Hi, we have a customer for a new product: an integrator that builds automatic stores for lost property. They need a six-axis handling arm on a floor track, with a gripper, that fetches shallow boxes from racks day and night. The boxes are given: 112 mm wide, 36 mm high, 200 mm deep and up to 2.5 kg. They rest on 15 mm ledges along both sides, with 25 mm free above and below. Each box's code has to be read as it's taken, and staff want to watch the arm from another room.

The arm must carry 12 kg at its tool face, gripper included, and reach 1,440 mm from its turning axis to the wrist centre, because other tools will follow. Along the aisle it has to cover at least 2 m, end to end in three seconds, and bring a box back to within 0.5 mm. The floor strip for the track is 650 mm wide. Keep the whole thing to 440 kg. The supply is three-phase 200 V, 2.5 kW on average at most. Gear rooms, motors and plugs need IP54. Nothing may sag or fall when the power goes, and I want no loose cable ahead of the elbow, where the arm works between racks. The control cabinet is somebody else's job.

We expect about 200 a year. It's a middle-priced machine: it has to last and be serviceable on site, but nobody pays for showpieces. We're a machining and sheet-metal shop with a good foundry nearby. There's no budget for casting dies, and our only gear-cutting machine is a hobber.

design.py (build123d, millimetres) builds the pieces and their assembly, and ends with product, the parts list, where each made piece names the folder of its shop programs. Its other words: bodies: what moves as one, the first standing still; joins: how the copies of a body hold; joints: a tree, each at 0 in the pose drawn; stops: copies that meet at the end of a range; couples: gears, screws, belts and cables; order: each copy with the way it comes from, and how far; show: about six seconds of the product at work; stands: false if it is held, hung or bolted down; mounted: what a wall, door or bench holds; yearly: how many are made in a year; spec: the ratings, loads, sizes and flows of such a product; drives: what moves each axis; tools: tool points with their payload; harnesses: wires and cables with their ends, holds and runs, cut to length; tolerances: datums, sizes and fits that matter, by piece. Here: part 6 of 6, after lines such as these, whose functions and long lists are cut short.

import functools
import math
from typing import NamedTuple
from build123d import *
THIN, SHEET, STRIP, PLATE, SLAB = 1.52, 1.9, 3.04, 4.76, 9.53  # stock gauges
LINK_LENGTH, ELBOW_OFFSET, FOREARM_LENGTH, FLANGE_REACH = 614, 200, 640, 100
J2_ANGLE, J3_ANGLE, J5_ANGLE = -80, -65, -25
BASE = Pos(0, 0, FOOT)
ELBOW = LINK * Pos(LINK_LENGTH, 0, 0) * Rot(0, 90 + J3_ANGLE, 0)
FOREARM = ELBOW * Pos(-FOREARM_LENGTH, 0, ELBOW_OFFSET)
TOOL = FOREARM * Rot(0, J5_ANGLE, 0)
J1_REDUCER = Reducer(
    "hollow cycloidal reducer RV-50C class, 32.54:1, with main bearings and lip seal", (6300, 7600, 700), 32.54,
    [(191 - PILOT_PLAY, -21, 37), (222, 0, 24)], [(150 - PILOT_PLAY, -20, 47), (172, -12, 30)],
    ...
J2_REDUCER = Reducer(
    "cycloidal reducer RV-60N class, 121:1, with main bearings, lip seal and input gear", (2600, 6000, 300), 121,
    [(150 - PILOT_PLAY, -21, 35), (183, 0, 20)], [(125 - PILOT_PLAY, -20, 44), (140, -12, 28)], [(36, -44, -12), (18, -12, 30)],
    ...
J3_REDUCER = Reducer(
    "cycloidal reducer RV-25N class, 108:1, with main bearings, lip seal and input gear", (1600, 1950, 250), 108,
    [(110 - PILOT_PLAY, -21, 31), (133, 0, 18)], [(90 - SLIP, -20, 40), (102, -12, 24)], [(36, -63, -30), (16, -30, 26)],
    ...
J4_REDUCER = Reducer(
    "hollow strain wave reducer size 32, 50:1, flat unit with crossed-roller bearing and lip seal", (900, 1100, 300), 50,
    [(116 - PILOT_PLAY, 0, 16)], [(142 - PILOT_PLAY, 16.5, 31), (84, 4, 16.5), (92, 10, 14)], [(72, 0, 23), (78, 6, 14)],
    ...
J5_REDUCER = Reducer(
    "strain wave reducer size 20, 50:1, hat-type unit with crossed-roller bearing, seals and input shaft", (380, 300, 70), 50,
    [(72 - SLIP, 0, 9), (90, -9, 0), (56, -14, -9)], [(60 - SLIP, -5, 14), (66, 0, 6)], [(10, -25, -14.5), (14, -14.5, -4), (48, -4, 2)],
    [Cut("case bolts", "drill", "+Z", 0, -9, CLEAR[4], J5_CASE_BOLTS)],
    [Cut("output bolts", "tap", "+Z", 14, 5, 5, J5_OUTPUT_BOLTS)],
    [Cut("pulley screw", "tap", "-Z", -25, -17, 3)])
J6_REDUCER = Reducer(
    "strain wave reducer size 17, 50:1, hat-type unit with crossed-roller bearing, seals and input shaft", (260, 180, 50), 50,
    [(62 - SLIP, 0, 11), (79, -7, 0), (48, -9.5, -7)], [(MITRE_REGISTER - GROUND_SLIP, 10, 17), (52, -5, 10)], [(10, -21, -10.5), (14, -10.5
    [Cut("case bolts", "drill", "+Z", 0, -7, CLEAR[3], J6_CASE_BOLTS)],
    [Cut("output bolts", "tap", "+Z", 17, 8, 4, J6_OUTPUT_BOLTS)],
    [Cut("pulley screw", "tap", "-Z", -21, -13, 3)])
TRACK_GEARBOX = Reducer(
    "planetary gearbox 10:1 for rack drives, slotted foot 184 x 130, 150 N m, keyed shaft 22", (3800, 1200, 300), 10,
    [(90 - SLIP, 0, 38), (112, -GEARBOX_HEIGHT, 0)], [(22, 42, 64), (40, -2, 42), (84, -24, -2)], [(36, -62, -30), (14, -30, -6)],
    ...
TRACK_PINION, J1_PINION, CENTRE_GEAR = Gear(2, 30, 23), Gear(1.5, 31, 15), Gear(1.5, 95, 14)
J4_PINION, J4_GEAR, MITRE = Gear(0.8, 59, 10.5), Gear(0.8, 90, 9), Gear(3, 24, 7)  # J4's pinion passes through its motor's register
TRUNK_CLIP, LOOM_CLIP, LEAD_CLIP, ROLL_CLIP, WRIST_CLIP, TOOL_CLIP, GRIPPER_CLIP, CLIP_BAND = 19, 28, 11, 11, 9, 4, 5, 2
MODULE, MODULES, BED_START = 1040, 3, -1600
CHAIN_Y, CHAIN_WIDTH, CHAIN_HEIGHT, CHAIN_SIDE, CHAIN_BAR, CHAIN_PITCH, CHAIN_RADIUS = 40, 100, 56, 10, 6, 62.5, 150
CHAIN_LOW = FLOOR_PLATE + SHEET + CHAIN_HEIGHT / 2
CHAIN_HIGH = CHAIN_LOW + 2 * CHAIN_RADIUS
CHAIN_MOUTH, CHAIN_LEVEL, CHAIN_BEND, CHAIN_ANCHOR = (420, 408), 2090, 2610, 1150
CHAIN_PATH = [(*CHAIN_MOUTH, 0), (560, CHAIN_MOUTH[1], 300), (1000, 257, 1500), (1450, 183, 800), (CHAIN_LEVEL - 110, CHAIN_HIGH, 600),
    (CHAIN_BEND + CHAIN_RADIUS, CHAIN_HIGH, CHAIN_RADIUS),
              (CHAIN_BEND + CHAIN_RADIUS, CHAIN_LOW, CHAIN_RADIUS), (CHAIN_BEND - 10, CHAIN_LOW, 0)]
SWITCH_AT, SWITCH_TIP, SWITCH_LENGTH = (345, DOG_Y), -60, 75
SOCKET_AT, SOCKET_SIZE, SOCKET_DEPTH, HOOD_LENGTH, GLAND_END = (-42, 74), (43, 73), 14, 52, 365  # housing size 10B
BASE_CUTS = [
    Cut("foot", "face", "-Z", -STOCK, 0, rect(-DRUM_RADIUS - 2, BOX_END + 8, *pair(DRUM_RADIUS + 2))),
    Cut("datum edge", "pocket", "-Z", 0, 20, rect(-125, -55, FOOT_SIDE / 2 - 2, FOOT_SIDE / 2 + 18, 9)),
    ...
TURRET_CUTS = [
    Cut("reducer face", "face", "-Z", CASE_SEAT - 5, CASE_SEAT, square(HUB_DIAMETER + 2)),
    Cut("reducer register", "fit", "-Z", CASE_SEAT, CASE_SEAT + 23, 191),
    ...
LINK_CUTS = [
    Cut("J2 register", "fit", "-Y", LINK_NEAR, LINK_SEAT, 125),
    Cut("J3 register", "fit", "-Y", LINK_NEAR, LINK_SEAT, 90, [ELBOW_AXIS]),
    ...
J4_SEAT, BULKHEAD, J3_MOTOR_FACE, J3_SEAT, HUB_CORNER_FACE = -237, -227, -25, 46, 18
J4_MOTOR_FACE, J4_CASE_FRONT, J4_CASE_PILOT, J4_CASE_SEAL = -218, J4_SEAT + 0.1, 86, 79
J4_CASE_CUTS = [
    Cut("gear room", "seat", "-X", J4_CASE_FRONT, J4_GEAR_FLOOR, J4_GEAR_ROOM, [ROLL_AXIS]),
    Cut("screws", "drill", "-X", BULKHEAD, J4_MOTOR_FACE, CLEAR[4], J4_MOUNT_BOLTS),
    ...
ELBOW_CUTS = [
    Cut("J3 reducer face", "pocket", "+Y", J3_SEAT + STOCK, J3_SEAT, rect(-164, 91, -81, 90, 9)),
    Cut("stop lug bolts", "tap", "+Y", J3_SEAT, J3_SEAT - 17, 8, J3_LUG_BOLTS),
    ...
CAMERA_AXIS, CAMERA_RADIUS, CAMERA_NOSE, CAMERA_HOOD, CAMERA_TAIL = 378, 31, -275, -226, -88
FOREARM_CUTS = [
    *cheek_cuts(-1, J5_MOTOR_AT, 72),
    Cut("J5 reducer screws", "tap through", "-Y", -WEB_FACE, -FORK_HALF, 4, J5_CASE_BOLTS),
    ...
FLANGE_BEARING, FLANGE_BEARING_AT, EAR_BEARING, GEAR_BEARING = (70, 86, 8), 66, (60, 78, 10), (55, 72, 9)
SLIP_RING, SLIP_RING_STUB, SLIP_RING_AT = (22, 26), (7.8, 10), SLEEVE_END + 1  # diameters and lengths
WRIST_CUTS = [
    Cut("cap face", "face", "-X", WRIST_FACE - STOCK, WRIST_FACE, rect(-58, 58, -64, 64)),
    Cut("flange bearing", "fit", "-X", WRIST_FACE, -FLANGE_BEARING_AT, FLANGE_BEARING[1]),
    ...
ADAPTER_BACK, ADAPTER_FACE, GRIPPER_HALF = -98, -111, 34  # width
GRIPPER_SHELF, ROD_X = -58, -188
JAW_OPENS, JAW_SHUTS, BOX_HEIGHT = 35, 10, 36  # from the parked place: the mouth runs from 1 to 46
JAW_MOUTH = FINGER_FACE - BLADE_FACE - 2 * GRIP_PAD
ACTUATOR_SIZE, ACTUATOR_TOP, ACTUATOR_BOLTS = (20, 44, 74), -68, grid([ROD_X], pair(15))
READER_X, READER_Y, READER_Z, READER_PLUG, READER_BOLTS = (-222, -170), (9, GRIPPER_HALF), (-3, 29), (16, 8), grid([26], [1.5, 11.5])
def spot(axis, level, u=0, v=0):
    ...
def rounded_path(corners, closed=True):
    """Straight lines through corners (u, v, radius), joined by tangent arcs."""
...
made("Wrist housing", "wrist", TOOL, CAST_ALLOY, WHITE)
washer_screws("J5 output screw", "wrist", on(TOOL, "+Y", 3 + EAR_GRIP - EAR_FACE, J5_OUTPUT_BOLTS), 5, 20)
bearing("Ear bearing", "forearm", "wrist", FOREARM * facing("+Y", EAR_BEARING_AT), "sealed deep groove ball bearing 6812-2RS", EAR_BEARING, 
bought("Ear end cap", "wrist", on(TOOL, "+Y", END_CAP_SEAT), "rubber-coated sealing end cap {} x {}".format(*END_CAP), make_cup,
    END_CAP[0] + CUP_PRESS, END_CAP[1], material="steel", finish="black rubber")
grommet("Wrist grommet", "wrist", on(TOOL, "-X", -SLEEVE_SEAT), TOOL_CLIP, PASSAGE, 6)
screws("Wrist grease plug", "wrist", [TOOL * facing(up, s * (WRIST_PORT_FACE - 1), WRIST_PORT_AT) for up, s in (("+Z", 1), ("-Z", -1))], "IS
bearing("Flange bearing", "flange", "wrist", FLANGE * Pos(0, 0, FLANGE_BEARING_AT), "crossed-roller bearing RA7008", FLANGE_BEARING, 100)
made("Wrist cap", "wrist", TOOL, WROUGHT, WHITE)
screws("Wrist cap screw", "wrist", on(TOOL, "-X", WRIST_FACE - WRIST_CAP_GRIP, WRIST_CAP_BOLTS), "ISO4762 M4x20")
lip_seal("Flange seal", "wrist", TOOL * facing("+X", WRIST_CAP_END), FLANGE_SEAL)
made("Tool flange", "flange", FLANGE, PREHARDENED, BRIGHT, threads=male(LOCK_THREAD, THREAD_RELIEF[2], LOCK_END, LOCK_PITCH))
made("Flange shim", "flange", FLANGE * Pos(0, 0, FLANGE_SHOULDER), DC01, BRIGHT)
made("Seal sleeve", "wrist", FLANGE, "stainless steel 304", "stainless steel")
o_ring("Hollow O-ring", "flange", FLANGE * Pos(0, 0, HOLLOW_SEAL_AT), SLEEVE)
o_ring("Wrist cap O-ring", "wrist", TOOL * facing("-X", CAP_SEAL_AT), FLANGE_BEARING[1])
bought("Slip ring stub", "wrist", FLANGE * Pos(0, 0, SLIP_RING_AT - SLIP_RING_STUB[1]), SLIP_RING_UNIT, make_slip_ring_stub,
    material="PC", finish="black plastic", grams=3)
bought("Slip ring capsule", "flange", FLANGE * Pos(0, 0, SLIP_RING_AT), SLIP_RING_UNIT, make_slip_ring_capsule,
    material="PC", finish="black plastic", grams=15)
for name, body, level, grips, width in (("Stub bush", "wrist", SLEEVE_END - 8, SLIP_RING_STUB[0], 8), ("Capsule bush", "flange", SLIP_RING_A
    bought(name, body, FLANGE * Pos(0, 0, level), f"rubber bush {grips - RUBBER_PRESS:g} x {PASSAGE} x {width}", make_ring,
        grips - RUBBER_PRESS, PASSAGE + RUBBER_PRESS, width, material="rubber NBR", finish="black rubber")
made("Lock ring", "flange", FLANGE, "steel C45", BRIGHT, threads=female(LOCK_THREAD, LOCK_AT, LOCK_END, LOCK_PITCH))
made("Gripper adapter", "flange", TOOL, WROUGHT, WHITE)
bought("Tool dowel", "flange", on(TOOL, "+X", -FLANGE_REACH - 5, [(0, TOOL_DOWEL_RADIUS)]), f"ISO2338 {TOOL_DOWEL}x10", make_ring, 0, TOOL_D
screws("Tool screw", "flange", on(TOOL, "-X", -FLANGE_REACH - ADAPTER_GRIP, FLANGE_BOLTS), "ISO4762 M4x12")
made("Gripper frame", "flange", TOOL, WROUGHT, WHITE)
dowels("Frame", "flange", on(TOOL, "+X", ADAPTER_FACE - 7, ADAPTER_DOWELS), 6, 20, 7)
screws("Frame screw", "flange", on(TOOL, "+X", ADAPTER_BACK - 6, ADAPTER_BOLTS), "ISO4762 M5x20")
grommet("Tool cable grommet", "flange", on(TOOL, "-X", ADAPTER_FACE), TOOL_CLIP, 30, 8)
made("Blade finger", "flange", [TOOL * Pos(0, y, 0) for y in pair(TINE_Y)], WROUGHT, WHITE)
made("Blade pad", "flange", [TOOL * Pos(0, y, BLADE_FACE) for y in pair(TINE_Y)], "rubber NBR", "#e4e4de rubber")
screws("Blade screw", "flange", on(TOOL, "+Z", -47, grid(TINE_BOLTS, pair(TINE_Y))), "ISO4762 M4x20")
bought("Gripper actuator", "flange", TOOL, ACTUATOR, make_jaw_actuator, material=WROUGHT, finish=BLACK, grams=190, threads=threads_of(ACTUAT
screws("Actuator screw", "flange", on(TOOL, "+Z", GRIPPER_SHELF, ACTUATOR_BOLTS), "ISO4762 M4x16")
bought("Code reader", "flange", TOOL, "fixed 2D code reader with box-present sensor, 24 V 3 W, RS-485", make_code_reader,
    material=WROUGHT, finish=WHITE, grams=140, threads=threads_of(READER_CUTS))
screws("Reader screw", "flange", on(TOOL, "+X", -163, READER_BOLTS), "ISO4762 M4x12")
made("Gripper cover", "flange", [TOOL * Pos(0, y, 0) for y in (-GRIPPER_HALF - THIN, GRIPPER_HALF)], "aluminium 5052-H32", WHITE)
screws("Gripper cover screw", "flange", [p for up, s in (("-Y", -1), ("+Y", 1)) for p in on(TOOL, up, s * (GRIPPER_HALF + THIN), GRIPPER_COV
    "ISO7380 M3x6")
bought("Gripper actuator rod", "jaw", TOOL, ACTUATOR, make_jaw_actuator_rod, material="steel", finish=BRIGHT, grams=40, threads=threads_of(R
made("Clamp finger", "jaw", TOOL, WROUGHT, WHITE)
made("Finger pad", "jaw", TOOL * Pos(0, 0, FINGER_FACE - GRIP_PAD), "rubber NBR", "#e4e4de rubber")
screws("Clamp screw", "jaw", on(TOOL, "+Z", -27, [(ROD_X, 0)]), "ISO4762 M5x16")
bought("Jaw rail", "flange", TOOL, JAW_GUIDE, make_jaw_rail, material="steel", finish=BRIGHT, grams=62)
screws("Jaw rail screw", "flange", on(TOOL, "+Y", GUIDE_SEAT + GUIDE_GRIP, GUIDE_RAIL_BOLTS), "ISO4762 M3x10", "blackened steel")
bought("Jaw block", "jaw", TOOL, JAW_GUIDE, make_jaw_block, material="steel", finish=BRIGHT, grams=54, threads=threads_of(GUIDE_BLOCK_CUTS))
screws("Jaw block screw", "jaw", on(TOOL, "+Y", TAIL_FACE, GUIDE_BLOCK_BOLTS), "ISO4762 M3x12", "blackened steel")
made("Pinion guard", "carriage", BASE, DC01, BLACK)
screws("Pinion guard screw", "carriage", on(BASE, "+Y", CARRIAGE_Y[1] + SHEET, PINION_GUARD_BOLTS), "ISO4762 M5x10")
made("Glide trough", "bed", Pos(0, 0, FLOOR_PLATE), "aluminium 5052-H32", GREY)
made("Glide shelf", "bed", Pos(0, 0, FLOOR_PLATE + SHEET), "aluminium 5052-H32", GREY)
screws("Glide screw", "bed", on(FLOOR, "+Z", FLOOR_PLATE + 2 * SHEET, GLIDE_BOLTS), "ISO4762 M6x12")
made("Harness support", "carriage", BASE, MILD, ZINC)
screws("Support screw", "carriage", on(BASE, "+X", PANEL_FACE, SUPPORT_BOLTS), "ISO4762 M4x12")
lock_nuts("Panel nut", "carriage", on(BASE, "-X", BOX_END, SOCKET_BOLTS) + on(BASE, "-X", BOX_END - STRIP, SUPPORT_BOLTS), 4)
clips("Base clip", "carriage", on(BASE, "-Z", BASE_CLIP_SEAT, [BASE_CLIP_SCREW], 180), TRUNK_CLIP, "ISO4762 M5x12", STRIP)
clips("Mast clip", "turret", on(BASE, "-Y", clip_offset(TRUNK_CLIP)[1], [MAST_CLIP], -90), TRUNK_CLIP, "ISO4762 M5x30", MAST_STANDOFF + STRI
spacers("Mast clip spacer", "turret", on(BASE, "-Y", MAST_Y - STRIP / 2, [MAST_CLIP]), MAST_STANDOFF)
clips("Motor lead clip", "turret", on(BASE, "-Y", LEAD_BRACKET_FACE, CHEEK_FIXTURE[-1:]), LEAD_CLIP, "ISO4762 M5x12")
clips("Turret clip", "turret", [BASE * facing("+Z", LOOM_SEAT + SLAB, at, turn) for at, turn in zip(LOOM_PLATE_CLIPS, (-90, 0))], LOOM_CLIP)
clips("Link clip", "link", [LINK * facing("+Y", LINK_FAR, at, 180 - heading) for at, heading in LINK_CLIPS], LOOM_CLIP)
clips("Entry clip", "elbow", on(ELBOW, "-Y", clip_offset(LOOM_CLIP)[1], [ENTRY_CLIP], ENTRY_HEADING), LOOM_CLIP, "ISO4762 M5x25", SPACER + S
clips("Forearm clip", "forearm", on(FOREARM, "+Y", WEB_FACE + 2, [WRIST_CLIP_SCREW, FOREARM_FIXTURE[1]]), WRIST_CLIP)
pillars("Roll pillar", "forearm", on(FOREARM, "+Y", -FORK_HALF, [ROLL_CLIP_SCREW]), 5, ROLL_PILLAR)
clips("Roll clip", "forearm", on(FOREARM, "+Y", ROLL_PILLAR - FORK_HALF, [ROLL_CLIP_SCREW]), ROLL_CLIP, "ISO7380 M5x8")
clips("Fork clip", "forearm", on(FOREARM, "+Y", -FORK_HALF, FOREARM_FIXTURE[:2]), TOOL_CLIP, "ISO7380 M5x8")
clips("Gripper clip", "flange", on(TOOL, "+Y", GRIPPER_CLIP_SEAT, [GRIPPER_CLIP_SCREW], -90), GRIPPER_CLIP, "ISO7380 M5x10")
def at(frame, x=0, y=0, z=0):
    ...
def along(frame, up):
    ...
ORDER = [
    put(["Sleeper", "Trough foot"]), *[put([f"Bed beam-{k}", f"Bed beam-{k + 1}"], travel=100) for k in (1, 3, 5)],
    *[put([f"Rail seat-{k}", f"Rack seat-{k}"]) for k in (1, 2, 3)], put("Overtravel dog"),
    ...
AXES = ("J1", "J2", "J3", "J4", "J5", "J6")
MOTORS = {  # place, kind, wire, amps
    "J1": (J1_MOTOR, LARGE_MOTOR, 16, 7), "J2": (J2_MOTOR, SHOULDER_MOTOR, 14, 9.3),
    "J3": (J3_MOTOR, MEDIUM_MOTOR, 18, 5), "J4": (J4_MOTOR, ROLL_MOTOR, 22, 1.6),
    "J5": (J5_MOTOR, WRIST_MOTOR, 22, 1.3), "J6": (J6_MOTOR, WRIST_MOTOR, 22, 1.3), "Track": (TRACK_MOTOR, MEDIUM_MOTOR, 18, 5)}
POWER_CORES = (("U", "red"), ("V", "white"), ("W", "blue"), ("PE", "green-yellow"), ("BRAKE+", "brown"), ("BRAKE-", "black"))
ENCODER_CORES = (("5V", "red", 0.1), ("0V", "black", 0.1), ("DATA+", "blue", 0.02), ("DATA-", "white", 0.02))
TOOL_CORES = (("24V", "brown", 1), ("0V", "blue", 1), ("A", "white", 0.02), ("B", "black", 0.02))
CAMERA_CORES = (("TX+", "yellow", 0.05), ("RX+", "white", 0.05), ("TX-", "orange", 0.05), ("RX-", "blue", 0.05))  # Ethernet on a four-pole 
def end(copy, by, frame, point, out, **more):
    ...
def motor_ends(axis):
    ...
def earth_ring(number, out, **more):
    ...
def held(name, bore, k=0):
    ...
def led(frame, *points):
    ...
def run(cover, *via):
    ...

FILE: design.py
def screened(name, to, cores, pins, first=1):
    """Twisted pairs from the signal socket; the screen has a contact of its own there, and is earthed in the cabinet."""
    return {"kind": f"{len(cores)}x0.14 screened twisted-pair robot cable", "d": {2: 3.2, 4: 3.8}[len(cores)], "from": "signal", "to": to,
            "cores": [[f"{name}_{core}", str(contact), str(pin), colour, load]
                for pin, ((core, colour, load), contact) in enumerate(zip(cores, [next(pins) for _ in range(len(cores) + 1)]), first)]}


def arm_conductors():
    wires, cables, power_pins, pins = [["PE", "power.22", "earth.1", "AWG14 PTFE flex green-yellow", 0]], [], iter(range(1, 22)), iter(range(1, 51))
    for k, axis in enumerate(AXES):
        kind, gauge, amps = MOTORS[axis][1:]
        for pin, (core, colour) in enumerate(POWER_CORES, 1):
            if "BRAKE" in core:
                net, start, size, load = f"{axis}_{core}", f"signal.{next(pins)}", 24, 0.8 if kind.flange > 100 else 0.3
            elif core == "PE":
                net, start, size, load = core, "earth.1", gauge, 0
            else:
                net, start, size, load = f"{axis}_{core}", f"power.{next(power_pins)}", gauge, amps
            wires.append([net, start, f"{axis} power.{pin}", f"AWG{size} PTFE 600 V flex {colour}", load])
        cables.append(screened(axis, f"{axis} encoder", ENCODER_CORES, pins))
        wires += [[name, f"battery.{2 * k + n}", f"{axis} encoder.{4 + n}", f"AWG28 PTFE 600 V flex {colour}", 0.001]
            for n, name, colour in ((1, f"{axis}_BAT", "orange"), (2, "GND", "grey"))]
    wires.append(["PE", "earth.1", "link earth.1", "AWG14 PTFE flex green-yellow", 0])
    wires += [[f"TOOL_{core}", f"signal.{50 + pin}", f"tool plug.{pin}", f"AWG20 PTFE 600 V flex {colour}", load]
        for pin, (core, colour, load) in enumerate(TOOL_CORES[:2], 1)]
    return {"wires": wires, "cables": [*cables, screened("TOOL", "tool plug", TOOL_CORES[2:], pins, 3), screened("CAMERA", "camera", CAMERA_CORES, pins)]}


def tool_wires(start, stop):
    return [[f"TOOL_{core}", f"{start}.{pin}", f"{stop}.{pin}", f"AWG24 flex {colour}", load] for pin, (core, colour, load) in enumerate(TOOL_CORES, 1)]


def tool_plug(mate, out):
    """The plug pair in the fork, where the lead through the wrist comes off."""
    return end("Forearm-1", "Micro-Fit 2x2", FOREARM, (235, -45, 13), out, row=along(FOREARM, "+Z"), mates=mate)


CONDUIT = "conduit 21"
# The spare length of the camera's lead is taped to itself in a coil
SPARE_COIL = {f"coil {k + 1}": {"at": at(ELBOW, 32, 9 - 5 * k, 272 - 36 * (-1) ** k), "along": along(ELBOW, "+X")} for k in range(4)}
J1_LOOP = [(55, -75, 28), (-20, -105, 18), (-85, -62, 14), (-103, 10, 14), (-62, 75, 14), (0, 75, 16), (14, 28, 34), (0, 0, 100)]  # round the base's room, it shares J1's turn by bending
ARM_HARNESS = {
    "name": "Arm", "after": "Frame screw-1",
    "ends": {
        "power": end("Power socket-1", "heavy-duty 22", SOCKET, (0, 0, -12), "-Z", drawn="Power socket insert-1", amps=40, mm2=6, fitted_in_place=True),
        "signal": end("Signal socket-1", "heavy-duty 67", SIGNAL_SOCKET, (0, 0, -12), "-Z", drawn="Signal socket insert-1", amps=4, mm2=2.5, fitted_in_place=True),
        "earth": {"by": "splice", "body": "carriage", "at": at(BASE, 192, -42, 66), "along": [1, 0, 0]},
        "battery": {"board": "Battery board-1", "ref": "J1", "after": "Board screw-1", "fitted_in_place": True},
        **{name: plug for axis in AXES for name, plug in motor_ends(axis).items()},
        "link earth": earth_ring(3, "-X", after="Earth stud-3"),
        "camera": end("Camera-1", "M8 4", ELBOW, (CAMERA_TAIL + 6, 0, CAMERA_AXIS), "+X"),
        "tool plug": tool_plug("Tool lead.arm", "-X")},
    "holds": {
        "base clip": held("Base clip", TRUNK_CLIP), "mast": held("Mast clip", TRUNK_CLIP), "cheek": held("Motor lead clip", LEAD_CLIP),
        "wall": {"by": "Battery lead grommet-1", "at": at(PLACES["Battery lead grommet"][0], z=4), "along": [0, 1, 0]},
        "turret 1": held("Turret clip", LOOM_CLIP),
        "turret 2": held("Turret clip", LOOM_CLIP, 1),
        "link 1": held("Link clip", LOOM_CLIP), "link 2": held("Link clip", LOOM_CLIP, 1),
        "entry": held("Entry clip", LOOM_CLIP), "roll": held("Roll clip", ROLL_CLIP),
        "web": {"by": "Cheek grommet-1", "at": at(PLACES["Cheek grommet"][0], z=2.5), "along": [0, 1, 0]},
        "belt room": held("Forearm clip", WRIST_CLIP, 1), "forearm": held("Forearm clip", WRIST_CLIP), **SPARE_COIL},
    "runs": [
        run("braid", "power", 45, "earth", 92, "base clip"), run("braid", "signal", 185, at(BASE, 175, 35, 70), "base clip"),
        ["battery", 55, "wall"], run("braid", "wall", 215, *led(BASE, (195, 58, 100), (170, 25, 35)), "base clip"),
        ["base clip", 860, *led(BASE, *J1_LOOP), "mast"],
        run("sleeve", "mast", 145, *led(BASE, (-10, -4, 340), (-45, -18, 348)), "cheek"),
        run("sleeve", "cheek", 200, at(BASE, -125, -90, 340), "J1 power"), run("sleeve", "cheek", 220, at(BASE, -122, -90, 360), "J1 encoder"),
        run("sleeve", "cheek", 180, at(BASE, -118, -80, 326), "J2 power"), run("sleeve", "cheek", 220, at(BASE, -124, -100, 342), "J2 encoder"),
        run("sleeve", "mast", 240, *led(BASE, (45, 15, 358), (100, 55, 318)), "turret 1"), run(CONDUIT, "turret 1", 157, at(BASE, 85, 180, 304), "turret 2"),
        run("sleeve", "turret 2", 540, *led(BASE, (-120, 205, 296), (-198, 205, 375), (-115, 195, 445)), "link 1"),
        ["link 1", 140, "link earth"],
        run(CONDUIT, "link 1", 170, "link 2", 775,
            *led(ELBOW, (-102, 180, -138), (-29, 178, -133), (49, 160, -119), (105, 125, -70), (124, 80, -2), (112, 35, 87), (71, 10, 146)), "entry"),
        run("sleeve", "entry", 205, *led(ELBOW, (-62, -12, 160), (-60, -50, 118), (-66, -90, 105)), "J3 power"),
        run("sleeve", "entry", 235, *led(ELBOW, (-62, -16, 165), (-55, -60, 125), (-62, -118, 100)), "J3 encoder"),
        run("sleeve", "entry", 113, at(ELBOW, -84, -4, 151), "J4 power"), run("sleeve", "entry", 118, at(ELBOW, -84, 4, 151), "J4 encoder"),
        ["entry", 118, *led(ELBOW, (-58, 5, 222), (-30, 10, 240)), "coil 1"], run("tape", "coil 1", 118, at(ELBOW, 68, 5, 272), "coil 2"),
        ["coil 2", 118, at(ELBOW, -4, 0, 272), "coil 3"],
        run("tape", "coil 3", 118, at(ELBOW, 68, -5, 272), "coil 4"), ["coil 4", 118, at(ELBOW, -8, -6, 340), "camera"],
        run("sleeve", "entry", 440, "roll", 75, "web"), run("braid", "web", 90, "belt room", 210, *led(FOREARM, (300, 72, -12), (342, 72, 10)), "forearm"),
        ["roll", 135, *led(FOREARM, (148, -22, 8), (180, -45, 13)), "tool plug"],
        *[["forearm", length, at(FOREARM, 245, y, z), plug]
            for plug, length, y, z in (("J5 power", 104, 40, 38), ("J6 power", 130, 45, 36), ("J6 encoder", 150, 45, 58), ("J5 encoder", 100, 57, 42))]],
    **arm_conductors()}
TOOL_LEAD = {
    "name": "Tool lead", "after": "Frame screw-1",
    "ends": {"arm": {**tool_plug("Arm.tool plug", "+X"), "fitted_in_place": True},
             "stub": end("Slip ring stub-1", "lead", FLANGE, (0, 0, SLIP_RING_AT - SLIP_RING_STUB[1]), "-Z", pitch=1.5)},
    "holds": {
        "fork 1": held("Fork clip", TOOL_CLIP), "fork 2": held("Fork clip", TOOL_CLIP, 1),
        "wrist": {"by": "Wrist grommet-1", "at": at(PLACES["Wrist grommet"][0], z=3), "along": along(TOOL, "+X")}},
    "runs": [run("twisted", "arm", 105, at(FOREARM, 275, -40, 0), "fork 2"),
        run("sleeve", "fork 2", 86, "fork 1", 190, *led(FOREARM, (80, -25, 10), (30, 10, 15)), "wrist"), ["wrist", 8, "stub"]],
    "wires": tool_wires("arm", "stub")}
GRIPPER_LEAD = {
    "name": "Gripper lead", "after": "Frame screw-1",
    "ends": {"capsule": end("Slip ring capsule-1", "lead", FLANGE, (0, 0, SLIP_RING_AT + SLIP_RING[1]), "+Z", pitch=1.5),
             "actuator": end("Gripper actuator-1", "JST XH 4", TOOL, (ROD_X + ACTUATOR_SIZE[0] / 2, 0, -125), "+X", row=along(TOOL, "+Y"))},
    "holds": {"tool": {"by": "Tool cable grommet-1", "at": at(TOOL, ADAPTER_FACE - 4), "along": along(TOOL, "+X")}, "clip": held("Gripper clip", GRIPPER_CLIP)},
    "runs": [run("twisted", "capsule", 50, "tool", 62, *led(TOOL, (-128, 14, -5)), "clip", 110, *led(TOOL, (-135, 20, -105)), "actuator")],
    "wires": tool_wires("capsule", "actuator")}
READER_LEAD = {
    "name": "Reader lead", "after": "Reader screw-1",
    "ends": {"bus out": end("Gripper actuator-1", "JST PH 4", TOOL, (ROD_X + ACTUATOR_SIZE[0] / 2, 12, -95), "+X", row=along(TOOL, "+Y")),
             "reader": end("Code reader-1", "JST PH 4", TOOL, (READER_X[1] + 9, *READER_PLUG), "+X", row=along(TOOL, "+Z"))},
    "holds": {"clip": held("Gripper clip", GRIPPER_CLIP)},
    "runs": [run("twisted", "bus out", 90, *led(TOOL, (-140, 20, -85)), "clip", 80, *led(TOOL, (-132, 24, -5)), "reader")], "wires": tool_wires("bus out", "reader")}
CHAIN_SAG = rounded_path([(CHAIN_MOUTH[0] + CHAIN_PITCH / 2, CHAIN_MOUTH[1]), *CHAIN_PATH[1:5], (CHAIN_LEVEL, CHAIN_HIGH)], closed=False)
TRACK_HARNESS = {
    "name": "Track", "after": "Chain screw-4",
    "ends": {
        "cabinet": {"by": "open", "at": [CHAIN_ANCHOR, CHAIN_Y, CHAIN_LOW], "out": [1, 0, 0]},
        **{circuit.lower(): end(f"{circuit} socket-1", f"heavy-duty {ways}", CONNECTORS[circuit][0], (0, 0, GLAND_END - PANEL_FACE), "+Z",
            drawn=f"{circuit} plug-1", amps=amps, fitted_in_place=True) for circuit, ways, amps in (("Power", 22, 40), ("Signal", 67, 4))},
        "earth": earth_ring(2, "+Y"), **motor_ends("Track"),
        "switch": end("Overtravel switch-1", "M12 4", BASE, (*SWITCH_AT, SWITCH_TIP + SWITCH_LENGTH), "+Z", exit=[0, 1, 0])},
    "holds": {
        "tray": {"by": "Trunk grommet-1", "at": at(PLACES["Trunk grommet"][0], z=PLATE / 2 + 1), "along": [0, 0, 1]},
        **{name: {"by": copy, "at": at(place), "along": [1, 0, 0]}
            for name, copy, place in zip(("mouth", "level"), every("Chain cable clamp"), PLACES["Chain cable clamp"])}},
    "runs": [
        {"via": ["cabinet", round(2 * CHAIN_BEND - CHAIN_ANCHOR - CHAIN_LEVEL + math.pi * CHAIN_RADIUS), "level"], "chain": True},
        ["level", round(CHAIN_SAG.length), *[[p.X, CHAIN_Y, p.Y] for p in CHAIN_SAG.positions([k / 12 for k in range(11, 0, -1)])], "mouth"],
        ["mouth", 470, *led(BASE, (365, 36, 240), (315, -30, 246), (372, -98, 250), (440, -68, 218)), "tray"],
        ["tray", 136, "power"], ["tray", 160, "signal"],
        *[["mouth", 215, *led(BASE, (385, 55, 222), (360, 115, z)), plug] for plug, z in (("Track power", 178), ("Track encoder", 200))],
        ["mouth", 405, *led(BASE, (395, 40, 222), (385, 40, 158), (385, 52, 80), (370, 10, 30)), "switch"],
        run("braid", "mouth", 390, *led(BASE, (388, 62, 228), (402, 150, 170), (408, 235, 45)), "earth")],
    "wires": [["PE", "cabinet.16", "earth.1", "6 mm2 flex green-yellow"]],
    "cables": [
        {"kind": "motor power cable for energy chains, 600 V", "d": 17, "from": "cabinet", "to": "power", "amps": MOTORS["J2"][3]},
        # 2 x 1.5 mm2 for the tool supply, 12 x 0.34 for the brakes and 15 pairs of 0.14
        {"kind": "screened twisted-pair hybrid cable for energy chains", "d": 14, "from": "cabinet", "to": "signal", "amps": 1},
        {"kind": "6x1 screened robot cable", "d": 8.8, "from": "cabinet", "to": "Track power",
         "cores": [[f"TRACK_{core}", str(pin), str(pin), colour, load]
             for pin, ((core, colour), load) in enumerate(zip(POWER_CORES, (5, 5, 5, 0, 0.8, 0.8)), 1)]},
        {"kind": "6x0.14 screened twisted-pair robot cable", "d": 5, "from": "cabinet", "to": "Track encoder",
         "cores": [[f"TRACK_{core}", str(6 + pin), str(pin), colour, load]
             for pin, (core, colour, load) in enumerate((*ENCODER_CORES, ("BAT", "orange", 0.001), ("GND", "grey", 0.001)), 1)]},
        {"kind": "3x0.25 robot cable", "d": 4.3, "from": "cabinet", "to": "switch",
         "cores": [["LIMIT_24V", "13", "1", "brown", 0.05], ["LIMIT", "14", "2", "white", 0.01], ["LIMIT_0V", "15", "3", "blue", 0.05]]}]}
BED_EARTH = {
    "name": "Bed earth",
    "ends": {"bed": earth_ring(1, "-Y"), "cabinet": {"by": "open", "at": at(EARTH_STUDS[0], 0, -120, -4), "out": [0, 1, 0]}},
    "runs": [["bed", 112, "cabinet"]], "wires": [["PE", "cabinet.1", "bed.1", "6 mm2 green-yellow"]]}
HARNESSES = [ARM_HARNESS, TOOL_LEAD, GRIPPER_LEAD, READER_LEAD, TRACK_HARNESS, BED_EARTH]

if __name__ == "__main__":
    assembly = Compound(children=[
        *copies("Sleeper", make_sleeper()),  # Sleeper
        *copies("Bed beam", make_bed_beam()),  # Bed beam
        *copies("Rail seat", make_rail_seat()),  # Rail seat
        *copies("Rack seat", make_rack_seat()),  # Rack seat
        *copies("Overtravel dog", make_overtravel_dog()),  # Overtravel dog
        *copies("Joining lug", make_joining_lug()),  # Joining lug
        *copies("Lug screw"),  # Lug screw
        *copies("Lug dowel"),  # Lug dowel
        *copies("Jack screw"),  # Jack screw
        *copies("Jack nut"),  # Jack nut
        *copies("Rail"),  # Rail
        *copies("Rail screw"),  # Rail screw
        *copies("Rack"),  # Rack
        *copies("Rack screw"),  # Rack screw
        *copies("End stop", make_end_stop()),  # End stop
        *copies("End stop screw"),  # End stop screw
        *copies("Track buffer"),  # Track buffer
        *copies("Buffer nut"),  # Buffer nut
        *copies("Trough foot", make_trough_foot()),  # Trough foot
        *copies("Chain trough", make_chain_trough()),  # Chain trough
        *copies("Trough pin"),  # Trough pin
        *copies("Trough screw"),  # Trough screw
        *copies("Drag chain lower run"),  # Drag chain lower run
        *copies("Chain anchor screw"),  # Chain anchor screw
        *copies("Rail block"),  # Rail block
        *copies("Carriage plate", make_carriage_plate()),  # Carriage plate
        *copies("Block screw"),  # Block screw
        *copies("Track reducer case"),  # Track reducer case
        *copies("Track reducer output"),  # Track reducer output
        *copies("Track reducer input"),  # Track reducer input
        *copies("Gearbox screw"),  # Gearbox screw
        *copies("Mesh screw"),  # Mesh screw
        *copies("Track motor stator"),  # Track motor stator
        *copies("Track motor rotor"),  # Track motor rotor
        *copies("Track motor brake"),  # Track motor brake
        *copies("Track motor encoder"),  # Track motor encoder
        *copies("Track motor O-ring"),  # Track motor O-ring
        *copies("Track motor screw"),  # Track motor screw
        *copies("Track pinion", make_track_pinion()),  # Track pinion
        *copies("Track pinion washer"),  # Track pinion washer
        *copies("Track pinion screw, thread lock"),  # Track pinion screw, thread lock
        *copies("Drive hood", make_drive_hood()),  # Drive hood
        *copies("Hood screw"),  # Hood screw
        *copies("Cable tray", make_cable_tray()),  # Cable tray
        *copies("Tray screw"),  # Tray screw
        *copies("Trunk grommet"),  # Trunk grommet
        *copies("Switch lead grommet"),  # Switch lead grommet
        *copies("Chain bracket", make_chain_bracket()),  # Chain bracket
        *copies("Chain bracket screw"),  # Chain bracket screw
        *copies("Chain bracket nut"),  # Chain bracket nut
        *copies("Drag chain upper run"),  # Drag chain upper run
        *copies("Chain cable clamp"),  # Chain cable clamp
        *copies("Chain screw"),  # Chain screw
        *copies("Overtravel switch"),  # Overtravel switch
        *copies("Switch nut"),  # Switch nut
        *copies("Earth stud"),  # Earth stud
        *copies("Earth nut"),  # Earth nut
        *copies("Base", make_base()),  # Base
        *copies("Foot dowel"),  # Foot dowel
        *copies("Foot diamond pin"),  # Foot diamond pin
        *copies("Foot washer"),  # Foot washer
        *copies("Foot bolt"),  # Foot bolt
        *copies("J1 reducer case"),  # J1 reducer case
        *copies("J1 reducer output"),  # J1 reducer output
        *copies("J1 reducer input"),  # J1 reducer input
        *copies("J1 case O-ring"),  # J1 case O-ring
        *copies("J1 output O-ring"),  # J1 output O-ring
        *copies("J1 output screw"),  # J1 output screw
        *copies("J1 drain plug"),  # J1 drain plug
        *copies("Cable tube", make_cable_tube()),  # Cable tube
        *copies("Tube O-ring"),  # Tube O-ring
        *copies("Tube screw"),  # Tube screw
        *copies("J1 stop block", make_j1_stop_block()),  # J1 stop block
        *copies("J1 stop washer"),  # J1 stop washer
        *copies("J1 stop screw"),  # J1 stop screw
        *copies("J1 stop pad", make_j1_stop_pad()),  # J1 stop pad
        *copies("Connector panel", make_connector_panel()),  # Connector panel
        *copies("Panel screw"),  # Panel screw
        *copies("Power socket"),  # Power socket
        *copies("Power socket insert"),  # Power socket insert
        *copies("Power plug"),  # Power plug
        *copies("Signal socket"),  # Signal socket
        *copies("Signal socket insert"),  # Signal socket insert
        *copies("Signal plug"),  # Signal plug
        *copies("Socket screw"),  # Socket screw
        *copies("Board pillar"),  # Board pillar
        *copies("Battery board", make_battery_board()),  # Battery board
        *copies("Board screw"),  # Board screw
        *copies("Battery lead grommet"),  # Battery lead grommet
        *copies("Battery gasket", make_battery_gasket()),  # Battery gasket
        *copies("Battery cover", make_battery_cover()),  # Battery cover
        *copies("Battery cover screw"),  # Battery cover screw
        *copies("Turret", make_turret()),  # Turret
        *copies("J1 case screw"),  # J1 case screw
        *copies("J1 centre gear", make_j1_centre_gear()),  # J1 centre gear
        *copies("Centre gear screw, thread lock"),  # Centre gear screw, thread lock
        *copies("Centre gear bearing inner ring"),  # Centre gear bearing inner ring
        *copies("Centre gear bearing outer ring"),  # Centre gear bearing outer ring
        *copies("Tube seal"),  # Tube seal
        *copies("J1 motor stator"),  # J1 motor stator
        *copies("J1 motor rotor"),  # J1 motor rotor
        *copies("J1 motor brake"),  # J1 motor brake
        *copies("J1 motor encoder"),  # J1 motor encoder
        *copies("J1 motor O-ring"),  # J1 motor O-ring
        *copies("J1 motor screw"),  # J1 motor screw
        *copies("J1 pinion", make_j1_pinion()),  # J1 pinion
        *copies("J1 pinion washer"),  # J1 pinion washer
        *copies("J1 pinion screw, thread lock"),  # J1 pinion screw, thread lock
        *copies("J1 grease nipple"),  # J1 grease nipple
        *copies("Mast spacer"),  # Mast spacer
        *copies("Harness mast", make_harness_mast()),  # Harness mast
        *copies("Mast screw"),  # Mast screw
        *copies("Loom plate", make_loom_plate()),  # Loom plate
        *copies("Loom plate screw"),  # Loom plate screw
        *copies("Transport spacer"),  # Transport spacer
        *copies("Accessory screw"),  # Accessory screw
        *copies("Transport bolt"),  # Transport bolt
        *copies("Lead bracket", make_lead_bracket()),  # Lead bracket
        *copies("Lead bracket screw"),  # Lead bracket screw
        *copies("J2 reducer case"),  # J2 reducer case
        *copies("J2 reducer output"),  # J2 reducer output
        *copies("J2 reducer input"),  # J2 reducer input
        *copies("J2 case O-ring"),  # J2 case O-ring
        *copies("J2 output O-ring"),  # J2 output O-ring
        *copies("J2 case screw"),  # J2 case screw
        *copies("J2 motor stator"),  # J2 motor stator
        *copies("J2 motor rotor"),  # J2 motor rotor
        *copies("J2 motor brake"),  # J2 motor brake
        *copies("J2 motor encoder"),  # J2 motor encoder
        *copies("J2 motor O-ring"),  # J2 motor O-ring
        *copies("J2 motor screw"),  # J2 motor screw
        *copies("J2 draw bolt, thread lock"),  # J2 draw bolt, thread lock
        *copies("J2 stop buffer"),  # J2 stop buffer
        *copies("Link", make_link()),  # Link
        *copies("J2 output screw"),  # J2 output screw
        *copies("J3 output screw"),  # J3 output screw
        *copies("Draw bolt plug"),  # Draw bolt plug
        *copies("Hub drain plug"),  # Hub drain plug
        *copies("Near core plug"),  # Near core plug
        *copies("Far core plug"),  # Far core plug
        *copies("J2 hub cover", make_j2_hub_cover()),  # J2 hub cover
        *copies("J3 hub cover", make_j3_hub_cover()),  # J3 hub cover
        *copies("Hub cover screw"),  # Hub cover screw
        *copies("Zero mark", make_zero_mark()),  # Zero mark
        *copies("Zero mark screw"),  # Zero mark screw
        *copies("J3 stop block", make_j3_stop_block()),  # J3 stop block
        *copies("Stop block dowel"),  # Stop block dowel
        *copies("Stop block diamond pin"),  # Stop block diamond pin
        *copies("J3 stop screw"),  # J3 stop screw
        *copies("Elbow housing", make_elbow_housing()),  # Elbow housing
        *copies("J3 reducer case"),  # J3 reducer case
        *copies("J3 reducer output"),  # J3 reducer output
        *copies("J3 reducer input"),  # J3 reducer input
        *copies("J3 case O-ring"),  # J3 case O-ring
        *copies("J3 output O-ring"),  # J3 output O-ring
        *copies("J3 case screw"),  # J3 case screw
        *copies("J3 motor stator"),  # J3 motor stator
        *copies("J3 motor rotor"),  # J3 motor rotor
        *copies("J3 motor brake"),  # J3 motor brake
        *copies("J3 motor encoder"),  # J3 motor encoder
        *copies("J3 motor O-ring"),  # J3 motor O-ring
        *copies("J3 motor screw"),  # J3 motor screw
        *copies("J3 draw bolt, thread lock"),  # J3 draw bolt, thread lock
        *copies("J3 stop lug", make_j3_stop_lug()),  # J3 stop lug
        *copies("Stop lug dowel"),  # Stop lug dowel
        *copies("Stop lug screw"),  # Stop lug screw
        *copies("Stop pad", make_stop_pad()),  # Stop pad
        *copies("Grease inlet plug"),  # Grease inlet plug
        *copies("Neck hatch", make_neck_hatch()),  # Neck hatch
        *copies("Hatch screw"),  # Hatch screw
        *copies("Elbow guard", make_elbow_guard()),  # Elbow guard
        *copies("Guard screw"),  # Guard screw
        *copies("J4 gear case", make_j4_gear_case()),  # J4 gear case
        *copies("J4 grease plug"),  # J4 grease plug
        *copies("J4 gear case screw"),  # J4 gear case screw
        *copies("J4 case O-ring"),  # J4 case O-ring
        *copies("Pipe O-ring"),  # Pipe O-ring
        *copies("J4 motor stator"),  # J4 motor stator
        *copies("J4 motor rotor"),  # J4 motor rotor
        *copies("J4 motor brake"),  # J4 motor brake
        *copies("J4 motor encoder"),  # J4 motor encoder
        *copies("J4 motor O-ring"),  # J4 motor O-ring
        *copies("J4 motor screw"),  # J4 motor screw
        *copies("J4 pinion", make_j4_pinion()),  # J4 pinion
        *copies("J4 pinion washer"),  # J4 pinion washer
        *copies("J4 pinion screw, thread lock"),  # J4 pinion screw, thread lock
        *copies("J4 reducer case"),  # J4 reducer case
        *copies("J4 reducer output"),  # J4 reducer output
        *copies("J4 reducer input"),  # J4 reducer input
        *copies("J4 case screw"),  # J4 case screw
        *copies("J4 gear", make_j4_gear()),  # J4 gear
        *copies("J4 gear screw, thread lock"),  # J4 gear screw, thread lock
        *copies("Drum cover", make_drum_cover()),  # Drum cover
        *copies("Drum cover screw"),  # Drum cover screw
        *copies("J4 lead grommet"),  # J4 lead grommet
        *copies("Guide pipe", make_guide_pipe()),  # Guide pipe
        *copies("Entry bracket", make_entry_bracket()),  # Entry bracket
        *copies("Entry bracket screw"),  # Entry bracket screw
        *copies("Entry spacer"),  # Entry spacer
        *copies("Camera bracket", make_camera_bracket()),  # Camera bracket
        *copies("Camera bracket screw"),  # Camera bracket screw
        *copies("Camera"),  # Camera
        *copies("Camera lens"),  # Camera lens
        *copies("Camera screw"),  # Camera screw
        *copies("Forearm", make_forearm()),  # Forearm
        *copies("Cheek plug"),  # Cheek plug
        *copies("Roll grommet"),  # Roll grommet
        *copies("Cheek grommet"),  # Cheek grommet
        *copies("J4 output screw"),  # J4 output screw
        *copies("Wrist motor plate", make_wrist_motor_plate()),  # Wrist motor plate
        *copies("J5 reducer case"),  # J5 reducer case
        *copies("J5 reducer output"),  # J5 reducer output
        *copies("J5 reducer input"),  # J5 reducer input
        *copies("J5 case screw"),  # J5 case screw
        *copies("Wrist trunnion", make_wrist_trunnion()),  # Wrist trunnion
        *copies("Trunnion screw"),  # Trunnion screw
        *copies("J6 reducer case"),  # J6 reducer case
        *copies("J6 reducer output"),  # J6 reducer output
        *copies("J6 reducer input"),  # J6 reducer input
        *copies("J6 case screw"),  # J6 case screw
        *copies("J5 motor stator"),  # J5 motor stator
        *copies("J5 motor rotor"),  # J5 motor rotor
        *copies("J5 motor brake"),  # J5 motor brake
        *copies("J5 motor encoder"),  # J5 motor encoder
        *copies("J5 motor screw"),  # J5 motor screw
        *copies("J5 plate screw"),  # J5 plate screw
        *copies("J5 motor pulley"),  # J5 motor pulley
        *copies("J5 motor pulley washer"),  # J5 motor pulley washer
        *copies("J5 motor pulley screw, thread lock"),  # J5 motor pulley screw, thread lock
        *copies("J5 driven pulley"),  # J5 driven pulley
        *copies("J5 driven pulley washer"),  # J5 driven pulley washer
        *copies("J5 driven pulley screw, thread lock"),  # J5 driven pulley screw, thread lock
        *copies("J5 belt"),  # J5 belt
        *copies("J6 motor stator"),  # J6 motor stator
        *copies("J6 motor rotor"),  # J6 motor rotor
        *copies("J6 motor brake"),  # J6 motor brake
        *copies("J6 motor encoder"),  # J6 motor encoder
        *copies("J6 motor screw"),  # J6 motor screw
        *copies("J6 plate screw"),  # J6 plate screw
        *copies("J6 motor pulley"),  # J6 motor pulley
        *copies("J6 motor pulley washer"),  # J6 motor pulley washer
        *copies("J6 motor pulley screw, thread lock"),  # J6 motor pulley screw, thread lock
        *copies("J6 driven pulley"),  # J6 driven pulley
        *copies("J6 driven pulley washer"),  # J6 driven pulley washer
        *copies("J6 driven pulley screw, thread lock"),  # J6 driven pulley screw, thread lock
        *copies("J6 belt"),  # J6 belt
        *copies("Near cheek cover", make_near_cheek_cover()),  # Near cheek cover
        *copies("Far cheek cover", make_far_cheek_cover()),  # Far cheek cover
        *copies("Cheek screw"),  # Cheek screw
        *copies("J6 bevel gear", make_j6_bevel_gear()),  # J6 bevel gear
        *copies("Bevel gear shim", make_bevel_gear_shim()),  # Bevel gear shim
        *copies("Bevel gear screw, thread lock"),  # Bevel gear screw, thread lock
        *copies("Wrist housing", make_wrist_housing()),  # Wrist housing
        *copies("J5 output screw"),  # J5 output screw
        *copies("Ear bearing inner ring"),  # Ear bearing inner ring
        *copies("Ear bearing outer ring"),  # Ear bearing outer ring
        *copies("Ear end cap"),  # Ear end cap
        *copies("Wrist grommet"),  # Wrist grommet
        *copies("Slip ring stub"),  # Slip ring stub
        *copies("Slip ring capsule"),  # Slip ring capsule
        *copies("Stub bush"),  # Stub bush
        *copies("Capsule bush"),  # Capsule bush
        *copies("Wrist grease plug"),  # Wrist grease plug
        *copies("Flange bearing inner ring"),  # Flange bearing inner ring
        *copies("Flange bearing outer ring"),  # Flange bearing outer ring
        *copies("Wrist cap", make_wrist_cap()),  # Wrist cap
        *copies("Wrist cap screw"),  # Wrist cap screw
        *copies("Flange seal"),  # Flange seal
        *copies("Tool flange", make_tool_flange()),  # Tool flange
        *copies("Flange shim", make_flange_shim()),  # Flange shim
        *copies("Seal sleeve", make_seal_sleeve()),  # Seal sleeve
        *copies("Hollow O-ring"),  # Hollow O-ring
        *copies("Wrist cap O-ring"),  # Wrist cap O-ring
        *copies("Lock ring", make_lock_ring()),  # Lock ring
        *copies("Gripper adapter", make_gripper_adapter()),  # Gripper adapter
        *copies("Tool dowel"),  # Tool dowel
        *copies("Tool screw"),  # Tool screw
        *copies("Gripper frame", make_gripper_frame()),  # Gripper frame
        *copies("Frame dowel"),  # Frame dowel
        *copies("Frame diamond pin"),  # Frame diamond pin
        *copies("Frame screw"),  # Frame screw
        *copies("Tool cable grommet"),  # Tool cable grommet
        *copies("Blade finger", make_blade_finger()),  # Blade finger
        *copies("Blade pad", make_blade_pad()),  # Blade pad
        *copies("Blade screw"),  # Blade screw
        *copies("Gripper actuator"),  # Gripper actuator
        *copies("Actuator screw"),  # Actuator screw
        *copies("Code reader"),  # Code reader
        *copies("Reader screw"),  # Reader screw
        *copies("Gripper cover", make_gripper_cover()),  # Gripper cover
        *copies("Gripper cover screw"),  # Gripper cover screw
        *copies("Gripper actuator rod"),  # Gripper actuator rod
        *copies("Clamp finger", make_clamp_finger()),  # Clamp finger
        *copies("Finger pad", make_finger_pad()),  # Finger pad
        *copies("Clamp screw"),  # Clamp screw
        *copies("Jaw rail"),  # Jaw rail
        *copies("Jaw rail screw"),  # Jaw rail screw
        *copies("Jaw block"),  # Jaw block
        *copies("Jaw block screw"),  # Jaw block screw
        *copies("Pinion guard", make_pinion_guard()),  # Pinion guard
        *copies("Pinion guard screw"),  # Pinion guard screw
        *copies("Glide trough", make_glide_trough()),  # Glide trough
        *copies("Glide shelf", make_glide_shelf()),  # Glide shelf
        *copies("Glide screw"),  # Glide screw
        *copies("Harness support", make_harness_support()),  # Harness support
        *copies("Support screw"),  # Support screw
        *copies("Panel nut"),  # Panel nut
        *copies("Base clip"),  # Base clip
        *copies("Base clip screw"),  # Base clip screw
        *copies("Base clip nut"),  # Base clip nut
        *copies("Mast clip spacer"),  # Mast clip spacer
        *copies("Mast clip"),  # Mast clip
        *copies("Mast clip screw"),  # Mast clip screw
        *copies("Mast clip nut"),  # Mast clip nut
        *copies("Motor lead clip"),  # Motor lead clip
        *copies("Motor lead clip screw"),  # Motor lead clip screw
        *copies("Turret clip"),  # Turret clip
        *copies("Turret clip screw"),  # Turret clip screw
        *copies("Link clip"),  # Link clip
        *copies("Link clip screw"),  # Link clip screw
        *copies("Entry clip"),  # Entry clip
        *copies("Entry clip screw"),  # Entry clip screw
        *copies("Entry clip nut"),  # Entry clip nut
        *copies("Forearm clip"),  # Forearm clip
        *copies("Forearm clip screw"),  # Forearm clip screw
        *copies("Roll pillar"),  # Roll pillar
        *copies("Roll clip"),  # Roll clip
        *copies("Roll clip screw"),  # Roll clip screw
        *copies("Fork clip"),  # Fork clip
        *copies("Fork clip screw"),  # Fork clip screw
        *copies("Gripper clip"),  # Gripper clip
        *copies("Gripper clip screw"),  # Gripper clip screw
    ])


def hinge(name, parent, body, frame, up, travel=None, drawn_at=0):
    joint = {"name": name, "type": "hinge", "on": parent, "moves": body, "at": at(frame), "axis": along(frame, up)}
    return {**joint, "range": [end - drawn_at for end in travel]} if travel else joint


def spindle(body, parent, frame, up="+Z"):
    return hinge(body, parent, body, frame, up)


def geared(follows, drive, ratio, axis):
    return {"follows": follows, "drive": drive, "ratio": ratio, "between": [f"{axis} reducer input-1", f"{axis} reducer output-1"], "unit": True}


def servo(joint, axis, rated, peak, speed, **more):
    return {"joint": joint, "by": [f"{axis} motor stator-1", f"{axis} motor rotor-1"], "rated": rated, "peak": peak, "speed": speed, "brake": True, **more}

def bands(cuts, position=0.06, faces=(), place=0.025, gauged_at=0.5):
    """Registers are held to H7. Those too large for the boring head are milled, gauged and finished by the cutter's offset.
    `faces` are points on the planes that set an O-ring's squeeze."""
    seats = [{"at": list(spot(c.up, c.top + (c.floor - c.top) * gauged_at, *at)), "d": c.size, "size": "H7", "position": position, "ra": 1.6}
        for c in cuts if c.kind == "fit" for at in c.at]
    return {"general": "ISO 2768-mK", "features": seats + [{"at": list(point), "place": place} for point in faces]}


product = {
    "name": "Six-axis box-handling robot arm on a floor track",
    "yearly": 200,
    "pieces": PIECES,
    "bodies": BODIES,
    "joins": [
        *[[f"Bed beam-{2 * m + b}", f"Sleeper-{2 * m + s}", "weld"] for m in range(MODULES) for b in (1, 2) for s in (1, 2)],
        *[[f"{seat}-{m + 1}", f"Bed beam-{2 * m + b}", "weld"] for m in range(MODULES) for b, seat in ((1, "Rail seat"), (2, "Rack seat"))],
        ["Overtravel dog-1", "Bed beam-1", "weld"], ["Overtravel dog-2", "Bed beam-5", "weld"],
        *[[dowel, f"Joining lug-{k // 2 + 1}", "press"] for k, dowel in enumerate(every("Lug dowel"))],
        *[[copy, seat, "press"] for names, seat in (
            (["Foot dowel", "Foot diamond pin"], "Carriage plate-1"), (["Trough pin"], "Trough foot-1"),
            (["Near core plug", "Far core plug", "Stop block dowel", "Stop block diamond pin"], "Link-1"),
            (["Tube seal"], "Turret-1"), (["Battery lead grommet"], "Base-1"), (["Stop lug dowel"], "Elbow housing-1"),
            (["Centre gear bearing inner ring"], "J1 reducer input-1"), (["Ear end cap"], "Wrist housing-1"), (["Wrist grommet", "Stub bush"], "Seal sleeve-1"),
            (["Slip ring stub"], "Stub bush-1"), (["Slip ring capsule"], "Capsule bush-1"), (["Capsule bush"], "Tool flange-1"),
            (["Ear bearing inner ring"], "Wrist trunnion-1"),
            (["Tool dowel"], "Gripper adapter-1"), (["Flange seal"], "Wrist cap-1"),
            (["Roll grommet", "Cheek grommet"], "Forearm-1"), (["J4 lead grommet"], "Drum cover-1"),
            (["Frame dowel", "Frame diamond pin", "Tool cable grommet"], "Gripper frame-1"), (["Trunk grommet", "Switch lead grommet"], "Cable tray-1"))
                for copy in every(*names)],
        *[[rubber, f"{seat}-1", "glue"] for rubber, seat in zip(every("Battery gasket", "J1 stop pad", "Stop pad"), ("Base", "Base", "Base", "Turret", "J3 stop lug", "J3 stop lug"))],
        *[[f"{circuit} plug-1", f"{circuit} socket-1", "press"] for circuit in CONNECTORS],  # it is pushed in, and the socket's two levers latch it
        ["Lock ring-1", "Tool flange-1", "glue"],  # it is screwed on, and the glue is its thread lock
        *[[rubber, seat, "glue"] for rubber, seat in zip(every("Blade pad", "Finger pad"), every("Blade finger", "Clamp finger"))],
        ["Guide pipe-1", "J4 gear case-1", "glue"], ["Seal sleeve-1", "Wrist housing-1", "glue"]],
    # Each axis has its whole range, but not in every pose: the controller's work zones keep the arm off its own turret, chain and bed
    "joints": [
        # The track's range runs up to its absorbers; the controller works within WORKING_TRAVEL.
        {"name": "track", "type": "slide", "on": "bed", "moves": "carriage", "at": at(BASE), "axis": [1, 0, 0], "range": TRAVEL},
        hinge("J1", "carriage", "turret", J1_UNIT, "-Z", (-170, 170)),
        hinge("J2", "turret", "link", J2_UNIT, "-Z", (-90, 155), J2_ANGLE),
        hinge("J3", "link", "elbow", J3_UNIT, "+Z", (-85, 150), J3_ANGLE),
        hinge("J4", "elbow", "forearm", J4_UNIT, "+Z", (-200, 200)),
        hinge("J5", "forearm", "wrist", FOREARM, "+Y", (-150, 150), J5_ANGLE),
        hinge("J6", "wrist", "flange", FLANGE * Pos(0, 0, FLANGE_BEARING_AT), "+Z", (-455, 455)),
        {"name": "jaw", "type": "slide", "on": "flange", "moves": "jaw", "at": at(TOOL, ROD_X, 0, ACTUATOR_TOP),
            "axis": along(TOOL, "-Z"), "range": [-JAW_OPENS, JAW_SHUTS]},
        spindle("track pinion", "carriage", GEARBOX), spindle("Track rotor", "carriage", TRACK_MOTOR),
        spindle("J1 centre gear", "turret", CENTRE_WHEEL), spindle("J1 rotor", "turret", J1_MOTOR, "-Z"),
        spindle("J2 rotor", "turret", J2_MOTOR, "-Z"), spindle("J3 rotor", "elbow", J3_MOTOR),
        spindle("J4 wave generator", "elbow", J4_UNIT), spindle("J4 rotor", "elbow", J4_MOTOR),
        spindle("J5 wave generator", "forearm", J5_UNIT), spindle("J5 rotor", "forearm", J5_MOTOR, "-Z"),
        spindle("J6 bevel gear", "wrist", J6_UNIT, "-Z"), spindle("J6 wave generator", "forearm", J6_UNIT, "-Z"), spindle("J6 rotor", "forearm", J6_MOTOR)],
    # The controller keeps every axis to its range. The hard stops of J1, J2 and J3 meet about 2 degrees past it and are left off this list
    "stops": [
        {"joint": "track", "at": TRAVEL[0], "between": ["Carriage plate-1", "Track buffer-1"]},
        {"joint": "track", "at": TRAVEL[1], "between": ["Carriage plate-1", "Track buffer-3"]},
        *[{"joint": "jaw", "at": end, "between": ["Gripper actuator rod-1", "Gripper actuator-1"]} for end in (-JAW_OPENS, JAW_SHUTS)]],
    "couples": [
        {"follows": "track pinion", "drive": "track", "ratio": math.degrees(1 / TRACK_PINION.pitch_radius), "between": ["Track pinion-1", "Rack-1"]},
        geared("Track rotor", "track pinion", TRACK_GEARBOX.ratio, "Track"),
        geared("J1 centre gear", "J1", -J1_REDUCER.ratio, "J1"),
        {"follows": "J1 rotor", "drive": "J1 centre gear", "ratio": -CENTRE_GEAR.teeth / J1_PINION.teeth, "between": ["J1 pinion-1", "J1 centre gear-1"]},
        geared("J2 rotor", "J2", J2_REDUCER.ratio, "J2"),
        geared("J3 rotor", "J3", -J3_REDUCER.ratio, "J3"),
        geared("J4 wave generator", "J4", -J4_REDUCER.ratio, "J4"),
        {"follows": "J4 rotor", "drive": "J4 wave generator", "ratio": -J4_GEAR.teeth / J4_PINION.teeth, "between": ["J4 pinion-1", "J4 gear-1"]},
        geared("J5 wave generator", "J5", -J5_REDUCER.ratio, "J5"),
        # Pitching J5 also rolls the flange on this gear, one turn for one; the controller takes that share out
        {"follows": "J6 bevel gear", "drive": "J6", "ratio": -1, "between": ["J6 bevel gear-1", "Tool flange-1"]},
        geared("J6 wave generator", "J6 bevel gear", -J6_REDUCER.ratio, "J6"),
        *[{"follows": f"{axis} rotor", "drive": f"{axis} wave generator", "between": [f"{axis} motor pulley-1", f"{axis} driven pulley-1"],
            "belt": f"{axis} belt-1"} for axis in ("J5", "J6")]],
    "drives": [
        servo("track", "Track", 1000, 3000, 1000), servo("J1", "J1", 380, 1100, 260), servo("J2", "J2", 600, 1500, 230), servo("J3", "J3", 245, 612, 260),
        servo("J4", "J4", 34, 100, 470), servo("J5", "J5", 25, 56, 470), servo("J6", "J6", 16, 34, 700, **{"with": "J5"}),
        # The jaw has no brake: its lead screw locks itself
        {"joint": "jaw", "by": ["Gripper actuator-1", "Gripper actuator rod-1"], "rated": 100, "peak": 200, "speed": 40, "brake": True}],
    # Load diagram: 12 kg on the flange, within 22 N m on J4, 9.8 on J6, and 22 on J5 and J6 added, since the mitre pair hands J6's torque on to J5.
    "tools": [{"on": "Tool flange-1", "at": at(FLANGE, 0, 0, FLANGE_REACH), "payload_kg": 12}],
    "tolerances": {
        **{name: bands(cuts) for name, cuts in (("Base", BASE_CUTS), ("Turret", TURRET_CUTS), ("Forearm", FOREARM_CUTS), ("Wrist housing", WRIST_CUTS))},
        "Elbow housing": bands(ELBOW_CUTS, faces=[(x, -46, ELBOW_OFFSET) for x in (J4_SEAT, BULKHEAD)], place=0.03),
        "J4 gear case": bands(J4_CASE_CUTS, 0.04, faces=[(J4_CASE_FRONT, -40, ELBOW_OFFSET), (BULKHEAD, -40, 168)], gauged_at=0.15),
        "Link": bands(LINK_CUTS, 0.25),  # no gears mesh across the link, and its length is calibrated
        "together": [["Sleeper", "Joining lug"]]},
    "harnesses": HARNESSES,
    "order": ORDER,
    "show": [
        {"move": {"track": -250, "J1": -90, "J2": 55, "J3": 30, "J5": 35, "jaw": -JAW_OPENS}, "seconds": 1.5},
        {"move": {"J2": 90, "J3": 62, "J5": 38}, "seconds": 0.9},
        {"move": {"jaw": JAW_MOUTH - BOX_HEIGHT}, "seconds": 0.4},
        {"move": {"J2": 55, "J3": 30, "J5": 35}, "seconds": 0.8},
        {"move": {"track": 0, "J1": 35, "J2": 85, "J3": 70, "J4": 90, "J5": 60, "J6": -90}, "seconds": 1.5},
        {"move": {"jaw": -JAW_OPENS}, "seconds": 0.4},
        {"move": {"J1": 0, "J2": 0, "J3": 0, "J4": 0, "J5": 0, "J6": 0, "jaw": 0}, "seconds": 1.4}],
    "stands": False,
    "mounted": every("Sleeper", "Trough foot"),
    # IP54 is that of the gear rooms, motors and plugs; the cable rooms are drained, not sealed
    "spec": {"grams": 440000, "volts": 200, "watts": 2500, "ip": 54},
}
